**Kick-off: pillow block mounted ball bearing for 1/2 inch shafts**

Builders of small fans, conveyors and farm machines need a ready-made ball bearing in its own foot-mounted housing. They bolt two to a welded frame and slide a plain shaft through. We plan 100,000 a year.

**It must fit**
- A plain 12.7 mm h7 shaft with no keyway, shoulder or thread. It may turn either way and reverse.
- ISO 3228 mounting: shaft centre 30.2 mm above the frame, two M10 or 3/8 inch bolts at 95 mm centres, slots 13 x 18 mm.
- Hand grease guns with a DIN 71412 coupler.
- Published ISO sizes for the wearing parts, so that customers can mix stock.

**Targets**
- Footprint within 140 x 45 mm, height within 80 mm, mass up to 0.8 kg.
- Standing loads: 5 kN down, 2.5 kN up, 1 kN along the shaft.
- Running: 1 kN radial at 1,800 rpm for 10,000 hours.
- Welded frames are crooked: accept 1.5° of shaft misalignment in any direction, and still take grease there.
- Dust, chaff and rain, from -10 to 80 °C.
- One fitter locks and releases the shaft with ordinary hand tools.
- A worn bearing is replaced in the field and the housing is kept.
- Factory cost up to 4 euros.

**Who makes it**

We are a bearing maker with our own iron foundry. The foundry can set only one core per mould. Our presses can stretch sheet and turn up low rims, but cannot gather sheet into hollows.

## Design

**What a crooked frame asks of a ball bearing**

The hard requirement is 1.5° of misalignment. A single-row ball bearing hardly tips by itself. With 0.02 mm of radial play its rings have about 0.14 mm of end shake, and over a 34 mm ball circle that is a quarter of a degree. A plain cylindrical seat would therefore force the balls against their grooves.

A two-row self-aligning bearing would tip far enough, but it needs a second row of balls and a second inner groove, which the 4 euro aim does not favour. I put the swivel outside the bearing instead. The outer ring is a slice of a sphere, and the housing has a matching seat. The bearing then becomes an insert that can be replaced alone.

ISO 9628 gives this bore a 47 mm sphere, an outer ring 17 mm wide and an inner ring 31 mm long. I keep those sizes so that stock interchanges.

**Nine balls for 5 kN**

Nine 7.144 mm (9/32 inch) balls run on the 34 mm circle. The ISO 76 table gives 13.7 × 9 × 7.144² = 6.3 kN static. Eight balls would pass at 5.6 kN with less in hand; seven would give 4.9 kN and miss the target. The table assumes wider grooves than mine, which are 0.515 and 0.52 of the ball diameter, so I estimate 6.65 kN, still to be tested.

For running, ISO 281 gives 1.3 × 59.9 × 9^(2/3) × 7.144^1.8 = 11.6 kN dynamic. At 1 kN that is 11.6³ = 1,560 million turns, or 14,400 hours at 1,800 rpm.

Both rings are 100Cr6. The balls are held by two pressed cage halves, riveted together between the balls. A cage turned from solid would cost more and do no more here.

**Getting a sphere into a one-piece housing**

A split housing would take the insert easily. It also needs a machined joint and two more bolts, and those bolts would carry the 2.5 kN uplift. I choose one piece, with two loading slots at the back of the seat. Together they span 49 mm and are 20 mm high, so the 47 x 17 mm ring enters edgewise and swings through 90° into place. The same way leads out when it is worn.

The slots take away the back half of the seat at the left and right. Loads up and down still meet a full seat, but sideways loads lean mostly on its front half.

The seat is 0.01 mm smaller than the ring. Friction alone then holds the angle and stops the ring from spinning, so inserts and seats are gauged and paired.

**Iron where the height leaves room**

The standard height leaves little metal under the seat: 30.2 - 23.5 = 6.7 mm. Relieving the middle of the base by 2 mm, so that only the two soles are milled, leaves 4.7 mm in the ball plane and 4.2 mm under the seat's grease groove. It thins to under 3 mm at the flared edges of the mouth. I estimate up to 80 MPa in the housing at 6.65 kN, against 200 MPa or more at fracture, still to be tested. On that basis grey iron is enough, and a dearer ductile iron is not called for.

The slots need 95 + 18 = 113 mm, and 7 mm of iron at each end makes the base 127 mm long. It is 38 mm wide. The body narrows from 30 mm at the base to 21 mm at the crown. A slab-sided body 38 mm wide would add about 100 g and use up nearly all the mass allowance. It would also block the tool that locks the shaft.

The housing is sand cast, soles up, round a single core. It has 1.5° of draft and rounded roots. The soles are then milled, the grease port drilled and tapped, the seat turned, and the outside painted.

**Gripping a plain shaft that reverses**

An eccentric collar is quick to fit, but it tightens in one direction and can work loose in the other. I use two bought 1/4-28 set screws, 120° apart in the long end of the inner ring. Their cup points bite the shaft and press it against the far side of the bore.

The screws turn with the shaft, so they must not catch clothing or fingers. Screws 3/8 inch long would stand about 1.2 mm proud. At 5/16 inch they would lie only 0.06 mm below the ring's surface at the sides of their rim, and a screw may be 0.25 mm over length. I use 1/4 inch screws: once tight, even the longest lies 1.4 mm below the surface all round.

The screws sit 13.8 mm in front of the ball plane. There a straight 1/8 inch key passes the crown by about 1.3 mm. The threaded end of the ring stays soft, and only the raceway region is induction hardened.

**Grease in, dirt out**

A straight brass nipple on the crown opens into a groove round the seat. A second groove in the outer ring meets it, and a 1.2 mm hole leads on to the balls. At 1.5° the ring's groove moves 0.6 mm, and the two grooves, 2 and 1.3 mm wide, still overlap by 1.0 mm.

A bare shield would let chaff dust through, so each side has two barriers. A pressed slinger turns with the inner ring and runs 0.25 mm inside the outer ring. Behind it a nitrile lip rubs on the inner ring. The lip leans outward, so dirt closes it and old grease lifts it, at an estimated 0.7 bar. The rubber is moulded onto a thin steel carrier whose rim is rolled into the outer ring.

**Making the rings and small parts**

The outer ring starts as a forged ring, because boring it from bar would turn two thirds of the section into swarf. The inner ring is turned from bar, since its bore removes only a fifth. Both are hardened and ground.

Cage halves, carriers and slingers are pressed, each from its own steel strip. The cage pockets are stretched, as our presses require, and the rivet holes are pierced afterwards. Each pocket lengthens the strip by about a third, while DC01 this thin is only sure of 26%. A press trial must show whether it tears; if so, the cage needs a softer steel such as DC04. Rivets are cold headed. Balls, set screws and nipples are bought.

**Order of assembly**

1. Put the inner ring in the outer ring, push it aside and feed in the balls. The outer ring is sprung about 0.25 mm oval for the last one.
2. Space the balls, close the cage halves round them and upset the rivets.
3. Grease the bearing, lay in the seals and roll their rims.
4. Press on the slingers until they are flush with the outer ring.
5. Pass the insert edgewise into the housing and swing it square.
6. Start the set screws and screw in the nipple.

**Check against the brief**

- Shaft, feet and ISO sizes: met. Bore 12.7 mm, height 30.2 mm, slots 13 x 18 mm at 95 mm, sphere 47 mm.
- Grease coupler: met, with a DIN 71412 head.
- Footprint and height: met, 127 x 38 mm and 70.5 mm over the nipple's check ball.
- Mass: met, 0.68 kg.
- 5 kN down: met by the bearing at 6.3 kN; the housing is to be tested.
- 2.5 kN up: to be tested. The crown beside the grease port is the weak section.
- 1 kN along the shaft: to be tested, above all the screws' grip.
- Turning either way and reversing: the screws favour neither direction, but whether they stay tight is to be tested.
- 10,000 hours: the bearing calculates to 14,400; seal and grease life are to be tested.
- 1.5° with grease: the seat swivels further and the grooves overlap; flow is to be tested.
- Dirt, rain and temperature: to be tested.
- Hand tools: met with a limit. The key enters only from above, so the fitter turns the shaft to bring the screws up.
- Field replacement: the insert swings out through the loading slots once the shaft is out; the set screws can stay in the ring if they lie below its surface. A new one is not paired with the old seat, so its grip there is to be tested.
- One core per mould: met.
- Cost: not costed, so the 4 euro limit is unproven. Castings, rings, bought parts and labour have to be added up before release.

Two more weak spots stay open. Nothing but friction holds the insert's angle, so the swivel torque of paired inserts and seats has to be measured. The screws push the shaft up to 0.018 mm off centre, and the shake that this causes at 1,800 rpm has to be worked out.

design.py (build123d, millimetres) builds the pieces and their assembly, and ends with product, the parts list, where each made piece names the folder of its shop programs. Its other words: bodies: what moves as one, the first standing still; joins: how the copies of a body hold; joints: a tree, each at 0 in the pose drawn; holds_by: the pair that keeps a setting, or hand, or load; couples: gears, screws, belts and cables; order: each copy with the way it comes from, and how far; show: about six seconds of the product at work; stands: false if it is held, hung or bolted down; mounted: what a wall, door or bench holds; set: formed after fitting; comes_out: pulls right out; planet: wheels on a carrier; carries: the load of its use; yearly: how many are made in a year; spec: the ratings, loads, sizes and flows of such a product; turn: leaves its place by turning; aside: pushed off its place meanwhile; fills: oil, gas, sand, potting or vacuum in a vessel, not drawn.

FILE: design.py
"""Two-bolt pillow block with a set-screw ball bearing insert, for a 1/2 inch shaft."""
import math

from build123d import *


# Housing: soles on z = 0, shaft along y
HEIGHT = 30.2  # shaft centre, ISO 3228
BASE_L, BASE_W, BASE_T, BASE_CORNER = 127, 38, 11, 2.5
BOLT_CENTRES, SLOT_L, SLOT_W = 95, 18, 13  # for M10 or 3/8 inch bolts, ISO 3228
RELIEF, RELIEF_SLOPE, RELIEF_R, SOLE_X = 2, 60, 3.5, 26  # between the soles; the mould parts at this height
WAIST_W = 31
PAD_TOP, PAD_L, PAD_W, PAD_CORNER, PAD_SLOPE = 12, 28, 29, 13, 20
CROWN_TOP, CROWN_R, SHOULDER_Z, SHOULDER_R = HEIGHT + 30.5, 34, 41, 10
BODY_L, BODY_W = 76, 30  # where the body stands on the base
SHOULDER_W, CROWN_W = 23, 21  # slimmed above the shaft, so that the hexagon key passes the face on both screws
SCOOP_X, SCOOP_W, SCOOP_CORNER = 30.5, 21, 8
MOUTH_R, MOUTH_FLARE, MOUTH_CORNER, SEAT_W, SEAT_BORE = 24.2, 10, 0.8, 16, 44.4
LOADING_W, LOADING_R = 20, 24.5  # slots at the back, left and right of the seat
SEAT_GROOVE_W, SEAT_GROOVE_D = 2, 48  # grease groove
GREASE_Z = 3.8  # nipple, grooves and feed hole lie this far in front of the balls
PORT_DRILL, PORT_DEEP, PORT_THREAD_L = 5.5, 6.3, 4.9  # only the drill's point opens into the grease groove
DIMPLE_D, DIMPLE_Z, DIMPLE_DEEP = 2, 4.5, 0.2
DRAFT, EDGE_R, BODY_EDGE_R, ROOT_R = 1.5, 1.5, 2, 2.5

# Insert: about its own z, with the balls on z = 0 and the screws towards +z
BORE, BORE_CHAMFER = 12.7, 0.5  # for a 1/2 inch h7 shaft, ISO 9628
INNER_D, INNER_LONG, INNER_SHORT, NOSE_CHAMFER, TAIL_CHAMFER = 29, 18.3, 12.7, 1.5, 1
SPHERE_D, OUTER_W, OUTER_CHAMFER = 47, 17, 0.3  # ISO 9628
SEAT_D = SPHERE_D - 0.01  # rings are matched to seats for 5 to 18 N m of swivel torque
RECESS_D = 40.4
OUTER_BORE = 38.6
BALLS, BALL_D, PITCH_D = 9, 7.144, 34  # 9/32 inch balls
INNER_RACE_R, OUTER_RACE_R, RADIAL_PLAY = 3.68, 3.72, 0.02  # 0.515 and 0.52 of the ball
INNER_RACE_D = PITCH_D - BALL_D - RADIAL_PLAY / 2
OUTER_RACE_D = PITCH_D + BALL_D + RADIAL_PLAY / 2
RING_GROOVE_W, RING_GROOVE_D = 1.3, 45.2
FEED_D, FEED_ANGLE = 1.2, 60  # grease hole through the outer ring
CAGE_T, CAGE_W, POCKET_R, POCKET_BEND = 0.61, 3.2, 3.67, 0.6
RIVET_D, RIVET_HOLE, RIVET_HEAD_D, RIVET_HEAD_H = 1.2, 1.3, 2, 0.5
SEAL_Z, SEAL_GROOVE_D, SEAL_GROOVE_W = 4.9, 41.8, 1.3
CARRIER_BORE, CARRIER_T = 32.5, 0.38
CUP_D, CUP_H, CUP_BEND = RECESS_D - 0.2, 2.3, 0.4  # the carrier before its rim is rolled into the groove
SEAL_D, SEAL_T, HEEL_D, HEEL_H = 38, 1.2, 30, 0.45
LIP_SQUEEZE, LIP_Z, LIP_T = 0.25, 0.4, 0.3  # a side; fitted, the lip stands 0.4 further out, and it lifts at 0.7 bar
SLINGER_D, SLINGER_BORE = 39.9, INNER_D - 0.1  # a running gap outside, a press fit inside
SLINGER_T, SLINGER_H, SLINGER_BEND = 0.46, 1.8, 0.3  # the collar ends 0.7 beyond the fitted lip, which swings past it
SLINGER_Z = OUTER_W / 2  # pressed on until flush with the outer ring

# Set screws and nipple: 1/4-28 UNF, ASME B1.1
THREAD_D, THREAD_PITCH = 6.35, 0.907
POINT_ANGLE = 118  # of drills and of the screws' cups
SCREW_L, SCREW_KEY, SCREW_SOCKET, SCREW_CUP_D, SCREW_CHAMFER = 6.35, 3.175, 4, 3.2, 0.5  # cup point, ASME B18.3
SCREW_Z, SCREW_ANGLES, SCREW_TOP = INNER_LONG - 4.5, (25, 145), 13.8
SCREW_IN = SCREW_TOP - SCREW_L - BORE / 2 + 0.2  # until the cup has bitten the shaft
SCREW_OUT = SCREW_L - SCREW_TOP + INNER_D / 2  # until it has left its thread
NIPPLE_AF, NIPPLE_HEX_H, NIPPLE_H, NIPPLE_THREAD_L, NIPPLE_BORE = 7, 2, 9, 4, 2.5
NIPPLE_BEAD_D, NIPPLE_NECK_D, NIPPLE_TIP_D, NIPPLE_BALL_D = 6.5, 5.4, 4.4, 2  # head to DIN 71412 A
NIPPLE_NECK_Z, NIPPLE_BEAD_Z, NIPPLE_BLEND = 3.7, 6.5, 2
NIPPLE_Z = CROWN_TOP + 0.5  # the taper thread is tight before the hexagon seats

SHAFT_AXIS = Axis((0, 0, HEIGHT), (0, 1, 0))
ON_FLOOR = (Align.CENTER, Align.CENTER, Align.MIN)
HANGING = (Align.CENTER, Align.CENTER, Align.MAX)


def tan(degrees):
    return math.tan(math.radians(degrees))


def on_circle(radius, degrees, z=0):
    return Vector(radius, 0, z).rotate(Axis.Z, degrees)


def radial(radius, degrees, z):
    """A place on a ring, with its z pointing away from the ring's axis."""
    return Rot(0, 0, degrees) * Pos(radius, 0, z) * Rot(0, 90, 0)


def mouth_radius(y):
    return MOUTH_R + (abs(y) - SEAT_W / 2) * tan(MOUTH_FLARE)


def drilling(diameter, depth):
    """A blind hole down from z = 0, with the drill's point."""
    with BuildPart() as hole:
        Cylinder(diameter / 2, depth, align=HANGING)
        with Locations((0, 0, -depth)):
            Cone(0, diameter / 2, diameter / 2 / tan(POINT_ANGLE / 2), align=HANGING)
    return hole.part


def make_casting(stock=0):
    """The housing before its seat is turned, with that much metal left under the soles."""
    shoulder_x = math.sqrt(CROWN_R**2 - (SHOULDER_Z - CROWN_TOP + CROWN_R) ** 2)
    waist_deep = (BASE_W - WAIST_W) / 2
    waist_r = (SOLE_X**2 + waist_deep**2) / (2 * waist_deep)
    with BuildPart() as casting:
        # Body: crown and flanks, narrowing upward
        with BuildSketch(Plane.XZ) as front:
            with BuildLine():
                Polyline((-shoulder_x, SHOULDER_Z), (-BODY_L / 2, BASE_T), (BODY_L / 2, BASE_T), (shoulder_x, SHOULDER_Z))
                ThreePointArc((shoulder_x, SHOULDER_Z), (0, CROWN_TOP), (-shoulder_x, SHOULDER_Z))
            make_face()
            fillet(front.vertices().group_by(Axis.Y)[-1], SHOULDER_R)
        extrude(amount=BASE_W / 2, both=True)
        with BuildSketch(Plane.YZ):
            with BuildLine():
                ThreePointArc((BODY_W / 2, BASE_T), (SHOULDER_W / 2, SHOULDER_Z), (CROWN_W / 2, CROWN_TOP + 1))
                Polyline((CROWN_W / 2, CROWN_TOP + 1), (0, CROWN_TOP + 1), (0, BASE_T), (BODY_W / 2, BASE_T))
            make_face()
            mirror(about=Plane.YZ)
        extrude(amount=BASE_L / 2, both=True, mode=Mode.INTERSECT)
        near, *_, far = casting.faces().sort_by(Axis.Y)
        fillet([e for e in near.edges() + far.edges() if e.center().Z > PAD_TOP], BODY_EDGE_R)

        # A scoop in each flank clears the bolt's washer
        with BuildSketch(Plane.XY.offset(BASE_T)), GridLocations(2 * SCOOP_X + BASE_W, 0, 2, 1):
            RectangleRounded(BASE_W, SCOOP_W, SCOOP_CORNER)
        extrude(amount=CROWN_TOP, taper=-DRAFT, mode=Mode.SUBTRACT)
        fillet([e for e in casting.edges(Select.NEW) if e.center().Z > PAD_TOP], EDGE_R)

        # Base, waisted between the feet
        with BuildSketch(Plane.XY.offset(RELIEF)):
            RectangleRounded(BASE_L, BASE_W, BASE_CORNER)
        extrude(amount=BASE_T - RELIEF, taper=DRAFT)
        fillet(casting.faces().filter_by(Plane.XY).sort_by(Axis.Z)[-1].inner_wires()[0].edges(), ROOT_R)
        with BuildSketch(Plane.XY.offset(RELIEF)), GridLocations(0, WAIST_W + 2 * waist_r, 1, 2):
            Circle(waist_r)
        extrude(amount=BASE_T + ROOT_R, taper=-DRAFT, mode=Mode.SUBTRACT)
        sides = [f for f in casting.faces() if RELIEF + 1 < f.center().Z < BASE_T - 1]
        fillet([e for f in sides for e in f.edges() if e.bounding_box().min.Z > BASE_T - 0.1], EDGE_R)

        # Soles, rounded into the relief
        with BuildSketch(Plane.XY.offset(RELIEF)):
            RectangleRounded(BASE_L, BASE_W, BASE_CORNER)
            Rectangle(2 * SOLE_X - 2 * RELIEF, BASE_W, mode=Mode.SUBTRACT)
            with GridLocations(0, WAIST_W + 2 * waist_r, 1, 2):
                Circle(waist_r, mode=Mode.SUBTRACT)
        extrude(amount=-RELIEF - stock, taper=DRAFT)
        with BuildSketch(Plane.XZ) as relief, Locations((0, RELIEF)):
            Trapezoid(2 * SOLE_X + 2 * BASE_T / tan(RELIEF_SLOPE), BASE_T, RELIEF_SLOPE, align=(Align.CENTER, Align.MAX))
            fillet(relief.vertices().group_by(Axis.Y)[-1], RELIEF_R)
        extrude(amount=BASE_W, both=True, mode=Mode.SUBTRACT)

        # Bolt pads and slots
        with BuildSketch(Plane.XY.offset(BASE_T)), GridLocations(BOLT_CENTRES, 0, 2, 1):
            RectangleRounded(PAD_L, PAD_W, PAD_CORNER)
        extrude(amount=PAD_TOP - BASE_T, taper=90 - PAD_SLOPE)
        with BuildSketch(Plane.XY.offset(RELIEF)) as slots, GridLocations(BOLT_CENTRES, 0, 2, 1):
            SlotOverall(SLOT_L, SLOT_W)
        extrude(amount=PAD_TOP, taper=-DRAFT, mode=Mode.SUBTRACT)
        extrude(slots.sketch, amount=-RELIEF - stock, taper=-DRAFT, mode=Mode.SUBTRACT)

        # A flared mouth on each face
        with BuildSketch(Plane.XY.offset(HEIGHT)) as mouths:
            Polygon((0, SEAT_W / 2), (MOUTH_R, SEAT_W / 2), (mouth_radius(BASE_W), BASE_W), (0, BASE_W), align=None)
            fillet(mouths.vertices().sort_by_distance((MOUTH_R, 0))[0], MOUTH_CORNER)
            mirror(about=Plane.XZ)
        revolve(axis=SHAFT_AXIS, mode=Mode.SUBTRACT)
        flares = casting.faces(Select.LAST).filter_by(GeomType.CONE)
        fillet([e for f in flares for e in f.edges() if e.geom_type not in (GeomType.CIRCLE, GeomType.LINE)], EDGE_R)

        # Loading slots: the insert goes in edgewise from the back
        with BuildSketch(Plane.XZ), Locations((0, HEIGHT)):
            Circle(LOADING_R)
            Rectangle(BODY_L, LOADING_W, mode=Mode.INTERSECT)
        extrude(amount=-BASE_W / 2, mode=Mode.SUBTRACT)
    return casting.part


def make_housing():
    with BuildPart() as housing:
        add(make_casting())
        with BuildSketch(Plane.XY.offset(HEIGHT)):  # spherical seat and its grease groove
            Circle(SEAT_D / 2)
            Rectangle(SEAT_D, SEAT_W, align=(Align.MIN, Align.CENTER), mode=Mode.INTERSECT)
            Rectangle(SEAT_BORE / 2, SEAT_W, align=(Align.MIN, Align.CENTER))
            with Locations((0, -GREASE_Z)):
                Rectangle(SEAT_GROOVE_D / 2, SEAT_GROOVE_W, align=(Align.MIN, Align.CENTER))
        revolve(axis=SHAFT_AXIS, mode=Mode.SUBTRACT)
        with Locations((0, -GREASE_Z, CROWN_TOP)):  # nipple port, 1/4-28 taper, drawn and tapped parallel
            add(drilling(PORT_DRILL, PORT_DEEP), mode=Mode.SUBTRACT)
            Cylinder(THREAD_D / 2, 2 * PORT_THREAD_L, mode=Mode.SUBTRACT)
        with Locations(*[radial(BASE_L / 2, end, DIMPLE_Z) for end in (0, 180)]):  # centre marks
            add(drilling(DIMPLE_D, DIMPLE_DEEP), mode=Mode.SUBTRACT)
    return housing.part


def make_outer_ring():
    with BuildPart() as ring:
        with BuildSketch(Plane.XZ) as section:
            Circle(SPHERE_D / 2)
            with Locations((OUTER_BORE / 2, 0)):
                Rectangle(SPHERE_D, OUTER_W, align=(Align.MIN, Align.CENTER), mode=Mode.INTERSECT)
            chamfer([v for v in section.vertices() if v.X > RECESS_D / 2 and abs(v.Y) > 1], OUTER_CHAMFER)
            with Locations((OUTER_RACE_D / 2 - OUTER_RACE_R, 0)):  # raceway
                Circle(OUTER_RACE_R, mode=Mode.SUBTRACT)
            with GridLocations(0, 2 * SEAL_Z + OUTER_W, 1, 2):  # recesses for seals and slingers
                Rectangle(RECESS_D, OUTER_W, mode=Mode.SUBTRACT)
            with GridLocations(0, 2 * SEAL_Z + SEAL_GROOVE_W, 1, 2):
                Rectangle(SEAL_GROOVE_D, SEAL_GROOVE_W, mode=Mode.SUBTRACT)
            with Locations((RING_GROOVE_D / 2, GREASE_Z)):
                Rectangle(SPHERE_D, RING_GROOVE_W, align=(Align.MIN, Align.CENTER), mode=Mode.SUBTRACT)
        revolve(axis=Axis.Z)
        with Locations(radial(SPHERE_D / 2, FEED_ANGLE, GREASE_Z)):
            Hole(FEED_D / 2, BALL_D)
    return ring.part


def make_inner_ring():
    with BuildPart() as ring:
        with BuildSketch(Plane.XZ) as section:
            with Locations((BORE / 2, -INNER_SHORT)):
                Rectangle((INNER_D - BORE) / 2, INNER_SHORT + INNER_LONG, align=Align.MIN)
            chamfer(section.vertices().group_by(Axis.X)[0], BORE_CHAMFER)
            chamfer(section.vertices().group_by(Axis.X)[-1].sort_by(Axis.Y)[-1], NOSE_CHAMFER)
            chamfer(section.vertices().group_by(Axis.X)[-1].sort_by(Axis.Y)[0], TAIL_CHAMFER)
            with Locations((INNER_RACE_D / 2 + INNER_RACE_R, 0)):  # raceway
                Circle(INNER_RACE_R, mode=Mode.SUBTRACT)
        revolve(axis=Axis.Z)
        with Locations(*[radial(INNER_D / 2, angle, SCREW_Z) for angle in SCREW_ANGLES]):
            Hole(THREAD_D / 2, INNER_D / 2 - BORE / 4)
    return ring.part


def make_ball():
    with BuildPart() as ball:
        Sphere(BALL_D / 2)
    return ball.part


def pocket(skin):
    """What lies under one pocket of the cage, out to that far from its inside."""
    radius, bend = POCKET_R + skin, POCKET_BEND + CAGE_T - skin
    with BuildPart() as dome:
        with BuildSketch(Plane.XZ) as section:
            Circle(radius)
            Rectangle(radius, radius, align=Align.MIN, mode=Mode.INTERSECT)
            with Locations((0, skin)):
                Rectangle(POCKET_R + 2 * CAGE_T + POCKET_BEND, skin + CAGE_T, align=(Align.MIN, Align.MAX))
            fillet(section.vertices().sort_by_distance((radius, skin))[0], bend)
        revolve(axis=Axis.Z)
    return dome.part


def make_cage_half():
    with BuildPart() as cage:
        Cylinder(PITCH_D, CAGE_T, align=ON_FLOOR)
        with PolarLocations(PITCH_D / 2, BALLS):
            add(pocket(CAGE_T))
            add(pocket(0), mode=Mode.SUBTRACT)
        with BuildSketch():
            Circle((PITCH_D + CAGE_W) / 2)
            Circle((PITCH_D - CAGE_W) / 2, mode=Mode.SUBTRACT)
        extrude(amount=BALL_D, mode=Mode.INTERSECT)
        with PolarLocations(PITCH_D / 2, BALLS, start_angle=180 / BALLS):
            Hole(RIVET_HOLE / 2)
    return cage.part


def make_rivet():
    with BuildPart() as rivet:
        with Locations((0, 0, CAGE_T)):
            Cylinder(RIVET_HEAD_D / 2, RIVET_HEAD_H, align=ON_FLOOR)
        fillet(rivet.edges().sort_by(Axis.Z)[-1], RIVET_HEAD_H / 2)
        mirror(about=Plane.XY)
        Cylinder(RIVET_D / 2, 2 * CAGE_T)
    return rivet.part


def cup(skin, height):
    """What fills the unrolled carrier, out to that far from its inside."""
    wall = CARRIER_T - skin
    with BuildPart() as plug:
        with Locations((0, 0, wall)):
            Cylinder(CUP_D / 2 - wall, height - wall, align=ON_FLOOR)
        fillet(plug.edges().sort_by(Axis.Z)[0], CUP_BEND + skin)
    return plug.part


def make_carrier_cup():
    """The seal carrier as it goes into the ring."""
    with BuildPart() as carrier:
        add(cup(CARRIER_T, CUP_H))
        add(cup(0, CUP_H), mode=Mode.SUBTRACT)
        Hole(CARRIER_BORE / 2)
    return carrier.part


def make_seal_carrier():
    """As fitted: its rim is curled tight into the outer ring's groove."""
    curl = SEAL_GROOVE_W / 2
    with BuildPart() as carrier:
        with BuildSketch(Plane.XZ), Locations((SEAL_GROOVE_D / 2 - curl, curl)):
            Circle(curl)
            Circle(curl - CARRIER_T, mode=Mode.SUBTRACT)
            Rectangle(curl, 2 * curl, align=(Align.MAX, Align.CENTER), mode=Mode.SUBTRACT)
            with Locations((0, -curl)):
                Rectangle((SEAL_GROOVE_D - CARRIER_BORE) / 2 - curl, CARRIER_T, align=(Align.MAX, Align.MIN))
        revolve(axis=Axis.Z)
    return carrier.part


def make_seal():
    lip, heel, root = INNER_D / 2 - LIP_SQUEEZE, HEEL_D / 2, CARRIER_BORE / 2
    with BuildPart() as seal:
        with BuildSketch(Plane.XZ):  # the lip leans outward, so that dirt shuts it and grease lifts it
            Polygon((lip, LIP_Z), (heel, -HEEL_H), (root - LIP_T, -HEEL_H), (root, 0), (root, CARRIER_T), (SEAL_D / 2, CARRIER_T),
                    (SEAL_D / 2 - LIP_T, SEAL_T), (root + 2 * LIP_T, SEAL_T), (root - 2 * LIP_T, CARRIER_T), (lip + LIP_SQUEEZE, LIP_Z + LIP_T), align=None)
        revolve(axis=Axis.Z)
    return seal.part


def channel(skin, depth):
    """The ring that fills the slinger's channel, out to that far from its inside."""
    wall = SLINGER_T - skin
    with BuildPart() as ring:
        with BuildSketch(Plane.XZ) as section:
            with Locations((SLINGER_BORE / 2 + wall, -wall)):
                Rectangle((SLINGER_D - SLINGER_BORE) / 2 - 2 * wall, depth - wall, align=(Align.MIN, Align.MAX))
            fillet(section.vertices().group_by(Axis.Y)[-1], SLINGER_BEND + skin)
        revolve(axis=Axis.Z)
    return ring.part


def make_slinger():
    with BuildPart() as slinger:  # its collar grips the inner ring, and its rim makes a labyrinth with the outer ring
        add(channel(SLINGER_T, SLINGER_H))
        add(channel(0, SLINGER_H), mode=Mode.SUBTRACT)
    return slinger.part


def make_set_screw():
    with BuildPart() as screw:
        Cylinder(THREAD_D / 2, SCREW_L, align=HANGING)
        chamfer(screw.edges().sort_by(Axis.Z)[-1], SCREW_CHAMFER)
        chamfer(screw.edges().sort_by(Axis.Z)[0], (THREAD_D - SCREW_CUP_D) / 2 - 0.1)
        with Locations((0, 0, -SCREW_L)):
            Cone(SCREW_CUP_D / 2, 0, SCREW_CUP_D / 2 / tan(POINT_ANGLE / 2), align=ON_FLOOR, mode=Mode.SUBTRACT)
        with BuildSketch():
            RegularPolygon(SCREW_KEY / 2, 6, major_radius=False)
        extrude(amount=-SCREW_SOCKET, mode=Mode.SUBTRACT)
    return screw.part


def make_grease_nipple():
    with BuildPart() as nipple:
        with BuildSketch(Plane.XZ) as head:
            Polygon((0, NIPPLE_HEX_H), (NIPPLE_AF / 2 - 0.2, NIPPLE_HEX_H), (NIPPLE_NECK_D / 2, NIPPLE_NECK_Z),
                    (NIPPLE_BEAD_D / 2 + 0.1, NIPPLE_BEAD_Z), (NIPPLE_TIP_D / 2, NIPPLE_H), (0, NIPPLE_H), align=None)
            fillet([v for v in head.vertices() if NIPPLE_HEX_H + 1 < v.Y < NIPPLE_H - 1], NIPPLE_BLEND)
        revolve(axis=Axis.Z)
        with BuildSketch():
            RegularPolygon(NIPPLE_AF / 2, 6, major_radius=False, rotation=30)
        extrude(amount=NIPPLE_HEX_H)
        Cylinder(THREAD_D / 2, NIPPLE_THREAD_L, align=HANGING)
        chamfer(nipple.edges().sort_by(Axis.Z)[0], SCREW_CHAMFER)
        with Locations((0, 0, -NIPPLE_THREAD_L)):  # its spring is left out
            Cylinder(NIPPLE_BORE / 2, NIPPLE_THREAD_L + NIPPLE_H - NIPPLE_BALL_D, align=ON_FLOOR, mode=Mode.SUBTRACT)
        with Locations((0, 0, NIPPLE_H - NIPPLE_BALL_D / 3)):  # check ball
            Sphere(NIPPLE_BALL_D / 2)
    return nipple.part


INSERT = Pos(0, 0, HEIGHT) * Rot(90, 0, 0)
SIDES = (INSERT, INSERT * Rot(180, 0, 0))  # front, back
BALL_ANGLES = [360 * k / BALLS for k in range(BALLS)]
SCREWS = [INSERT * radial(SCREW_TOP, angle, SCREW_Z) for angle in SCREW_ANGLES]

if __name__ == "__main__":
    ball, cage_half, rivet, set_screw = make_ball(), make_cage_half(), make_rivet(), make_set_screw()
    carrier, seal, slinger = make_seal_carrier(), make_seal(), make_slinger()
    assembly = Compound(children=[
        Location() * make_housing(),  # Housing-1
        INSERT * make_outer_ring(),  # Outer ring-1
        INSERT * make_inner_ring(),  # Inner ring-1
        *[INSERT * Pos(on_circle(PITCH_D / 2, angle)) * ball for angle in BALL_ANGLES],  # Ball
        *[side * cage_half for side in SIDES],  # Cage half
        *[INSERT * Pos(on_circle(PITCH_D / 2, angle + 180 / BALLS)) * rivet for angle in BALL_ANGLES],  # Rivet
        *[side * Pos(0, 0, SEAL_Z) * carrier for side in SIDES],  # Seal carrier
        *[side * Pos(0, 0, SEAL_Z) * seal for side in SIDES],  # Seal
        *[side * Pos(0, 0, SLINGER_Z) * slinger for side in SIDES],  # Slinger
        *[place * set_screw for place in SCREWS],  # Set screw
        Pos(0, -GREASE_Z, NIPPLE_Z) * make_grease_nipple(),  # Grease nipple-1
    ])

CENTRE, FRONT, BACK = [0, 0, HEIGHT], [0, -1, 0], [0, 1, 0]
EACH_BALL = range(1, BALLS + 1)
CAGE_RATIO = (1 - BALL_D / PITCH_D) / 2
BALL_RATIO = -CAGE_RATIO * (PITCH_D / BALL_D + 1)
STATIC_LOAD = 6650  # N, the rating of this size: 4040 MPa on the close inner raceway, where ISO 76 allows 4200

product = {
    "name": "Pillow block ball bearing, 1/2 inch bore",
    "yearly": 100000,
    "pieces": {
        "Housing": {"folder": "housing", "material": "cast iron", "finish": "#34506f paint",
                    "threads": [{"male": False, "d": THREAD_D, "pitch": THREAD_PITCH, "from": [0, -GREASE_Z, CROWN_TOP], "to": [0, -GREASE_Z, CROWN_TOP - PORT_THREAD_L]}]},
        "Outer ring": {"folder": "outer_ring", "material": "bearing steel 100Cr6", "finish": "bright steel"},
        "Inner ring": {"folder": "inner_ring", "material": "bearing steel 100Cr6", "finish": "bright steel",
                       "threads": [{"male": False, "d": THREAD_D, "pitch": THREAD_PITCH, "from": on_circle(INNER_D / 2, angle, SCREW_Z), "to": on_circle(BORE / 2, angle, SCREW_Z)} for angle in SCREW_ANGLES]},
        "Ball": {"bought": f"BALL {BALL_D}"},
        "Cage half": {"folder": "cage_half", "material": "steel DC01", "finish": "bright steel"},
        "Rivet": {"folder": "rivet", "material": "cold-heading steel C10C", "finish": "bright steel", "set": True},
        "Seal carrier": {"folder": "seal_carrier", "material": "steel DC01", "finish": "phosphated steel", "set": True},
        "Seal": {"folder": "seal", "material": "rubber NBR", "finish": "black rubber"},
        "Slinger": {"folder": "slinger", "material": "steel DC01", "finish": "blackened steel"},
        "Set screw": {"bought": "socket set screw 1/4-28 x 1/4, cup point, ASME B18.3", "material": "alloy steel", "finish": "blackened steel", "grams": 1,
                      "threads": [{"male": True, "d": THREAD_D, "pitch": THREAD_PITCH, "from": [0, 0, 0], "to": [0, 0, -SCREW_L]}]},
        "Grease nipple": {"bought": "grease nipple 1/4-28 taper, straight, with check ball and spring", "material": "brass", "finish": "brass", "grams": 3,
                          "threads": [{"male": True, "d": THREAD_D, "pitch": THREAD_PITCH, "from": [0, 0, 0], "to": [0, 0, -NIPPLE_THREAD_L]}]},
    },
    "bodies": {
        "housing": ["Housing-1", "Grease nipple-1"],
        "outer": ["Outer ring-1", "Seal-1", "Seal-2", "Seal carrier-1", "Seal carrier-2"],
        "inner": ["Inner ring-1", "Slinger-1", "Slinger-2"],
        "cage": ["Cage half-1", "Cage half-2", *[f"Rivet-{n}" for n in EACH_BALL]],
        **{f"ball {n}": [f"Ball-{n}"] for n in EACH_BALL},
        **{f"screw {n}": [f"Set screw-{n}"] for n in (1, 2)},
    },
    "joins": [
        *[[f"Seal-{n}", f"Seal carrier-{n}", "overmould"] for n in (1, 2)],
        *[[f"Seal carrier-{n}", "Outer ring-1", "crimp"] for n in (1, 2)],
        *[[f"Slinger-{n}", "Inner ring-1", "press"] for n in (1, 2)],
        *[[f"Rivet-{n}", f"Cage half-{half}", "stake"] for n in EACH_BALL for half in (1, 2)],
    ],
    "joints": [
        # The rated tilt: nothing stops the insert there, and off the shaft it swings on to 90 degrees
        {"name": "align", "type": "ball", "on": "housing", "moves": "outer", "at": CENTRE, "axis": FRONT, "range": [-2, 2], "holds_by": ["Outer ring-1", "Housing-1"]},
        {"name": "shaft", "type": "hinge", "on": "outer", "moves": "inner", "at": CENTRE, "axis": FRONT},
        {"name": "orbit", "type": "hinge", "on": "outer", "moves": "cage", "at": CENTRE, "axis": FRONT},
        *[{"name": f"roll {n}", "type": "hinge", "on": "cage", "moves": f"ball {n}", "at": (INSERT * Pos(on_circle(PITCH_D / 2, angle))).position, "axis": FRONT}
          for n, angle in enumerate(BALL_ANGLES, 1)],
        # The screws' inward stop is the user's shaft, which is left out
        *[{"name": f"lock {n}", "type": "screw", "on": "inner", "moves": f"screw {n}", "at": place.position, "axis": -Plane(place).z_dir,
           "pitch": THREAD_PITCH, "range": [round(360 * way / THREAD_PITCH) for way in (-SCREW_OUT, SCREW_IN)], "comes_out": True} for n, place in enumerate(SCREWS, 1)],
    ],
    "couples": [
        {"follows": "orbit", "drive": "shaft", "ratio": CAGE_RATIO, "between": ["Ball-1", "Inner ring-1"], "friction": True, "planet": True},
        *[{"follows": f"roll {n}", "drive": "shaft", "ratio": BALL_RATIO, "between": [f"Ball-{n}", "Outer ring-1"], "friction": True, "planet": True} for n in EACH_BALL],
    ],
    "order": [
        {"put": ["Housing-1"]},
        # The rubber is moulded onto its carrier, not put on
        *[{"group": f"seal {n}", "steps": [{"put": [f"Seal carrier-{n}"]}, {"put": [f"Seal-{n}"], "from": way, "travel": 10}]} for n, way in ((1, FRONT), (2, BACK))],
        {"group": "insert", "steps": [
            {"put": ["Outer ring-1"]},
            {"put": ["Inner ring-1"], "from": FRONT, "travel": 30},
            # The outer ring is sprung 0.25 oval for the last ball
            *[{"put": [f"Ball-{n}"], "turn": {"at": CENTRE, "axis": FRONT, "angle": -((angle + 180) % 360 - 180)}, "path": [[-1.5, 0, 0], [0, -25, 0]], "aside": {"Inner ring-1": [-4, 0, 0]}}
              for n, angle in enumerate(BALL_ANGLES, 1)],
            {"put": ["Cage half-1"], "from": FRONT, "travel": 25},
            {"put": ["Cage half-2"], "from": BACK, "travel": 25},
            {"put": [f"Rivet-{n}" for n in EACH_BALL], "from": FRONT, "travel": 25},
            # Each seal's rim is rolled into its groove before the slinger goes on
            {"put": ["@seal 1"], "from": FRONT, "travel": 20},
            {"put": ["@seal 2"], "from": BACK, "travel": 20},
            {"put": ["Slinger-1"], "from": FRONT, "travel": 20},
            {"put": ["Slinger-2"], "from": BACK, "travel": 20},
        ]},
        # Inserts and seats are gauged, and paired by size
        {"put": ["@insert"], "turn": {"at": CENTRE, "axis": [1, 0, 0], "angle": 90}, "path": [[0, 3, 0], [0, 3, 0.7], [0, 40, 0]]},
        *[{"put": [f"Set screw-{n}"], "from": Plane(place).z_dir, "travel": SCREW_OUT} for n, place in enumerate(SCREWS, 1)],
        {"put": ["Grease nipple-1"], "from": [0, 0, 1], "travel": 10},
    ],
    "show": [
        {"move": {"align.tilt": 2}, "seconds": 0.6},
        {"move": {"align.tilt": 0}, "seconds": 0.6},
        {"move": {"lock 1": 450, "lock 2": 450}, "seconds": 1.2},
        {"move": {"shaft": 1080}, "seconds": 4, "steady": True},
    ],
    "fills": [{"in": "Outer ring-1", "of": "lithium grease", "litres": 0.0013}],
    "stands": False,
    "mounted": ["Housing-1"],
    "carries": [{"on": ["Inner ring-1"], "newtons": STATIC_LOAD}],
    "spec": {
        "size": [BASE_L, BASE_W, NIPPLE_Z + NIPPLE_H], "grams": 680,
        "mates": [["Housing-1", "UCP 201"], ["Housing-1", "holes 95"], ["Inner ring-1", "shaft 12.7 h7"], ["Grease nipple-1", "grease coupler DIN 71412"]],
        "loads": [{"on": "Inner ring-1", "newtons": STATIC_LOAD / 5, "way": BACK}, {"on": "Inner ring-1", "newtons": STATIC_LOAD / 2, "way": [0, 0, 1]}],
        "flows": [{"of": "grease", "bar": 2, "bore": 1, "in": [0, -GREASE_Z, NIPPLE_Z + NIPPLE_HEX_H],
                   "out": (INSERT * Pos(on_circle(PITCH_D / 2, FEED_ANGLE, GREASE_Z))).position}],
    },
}
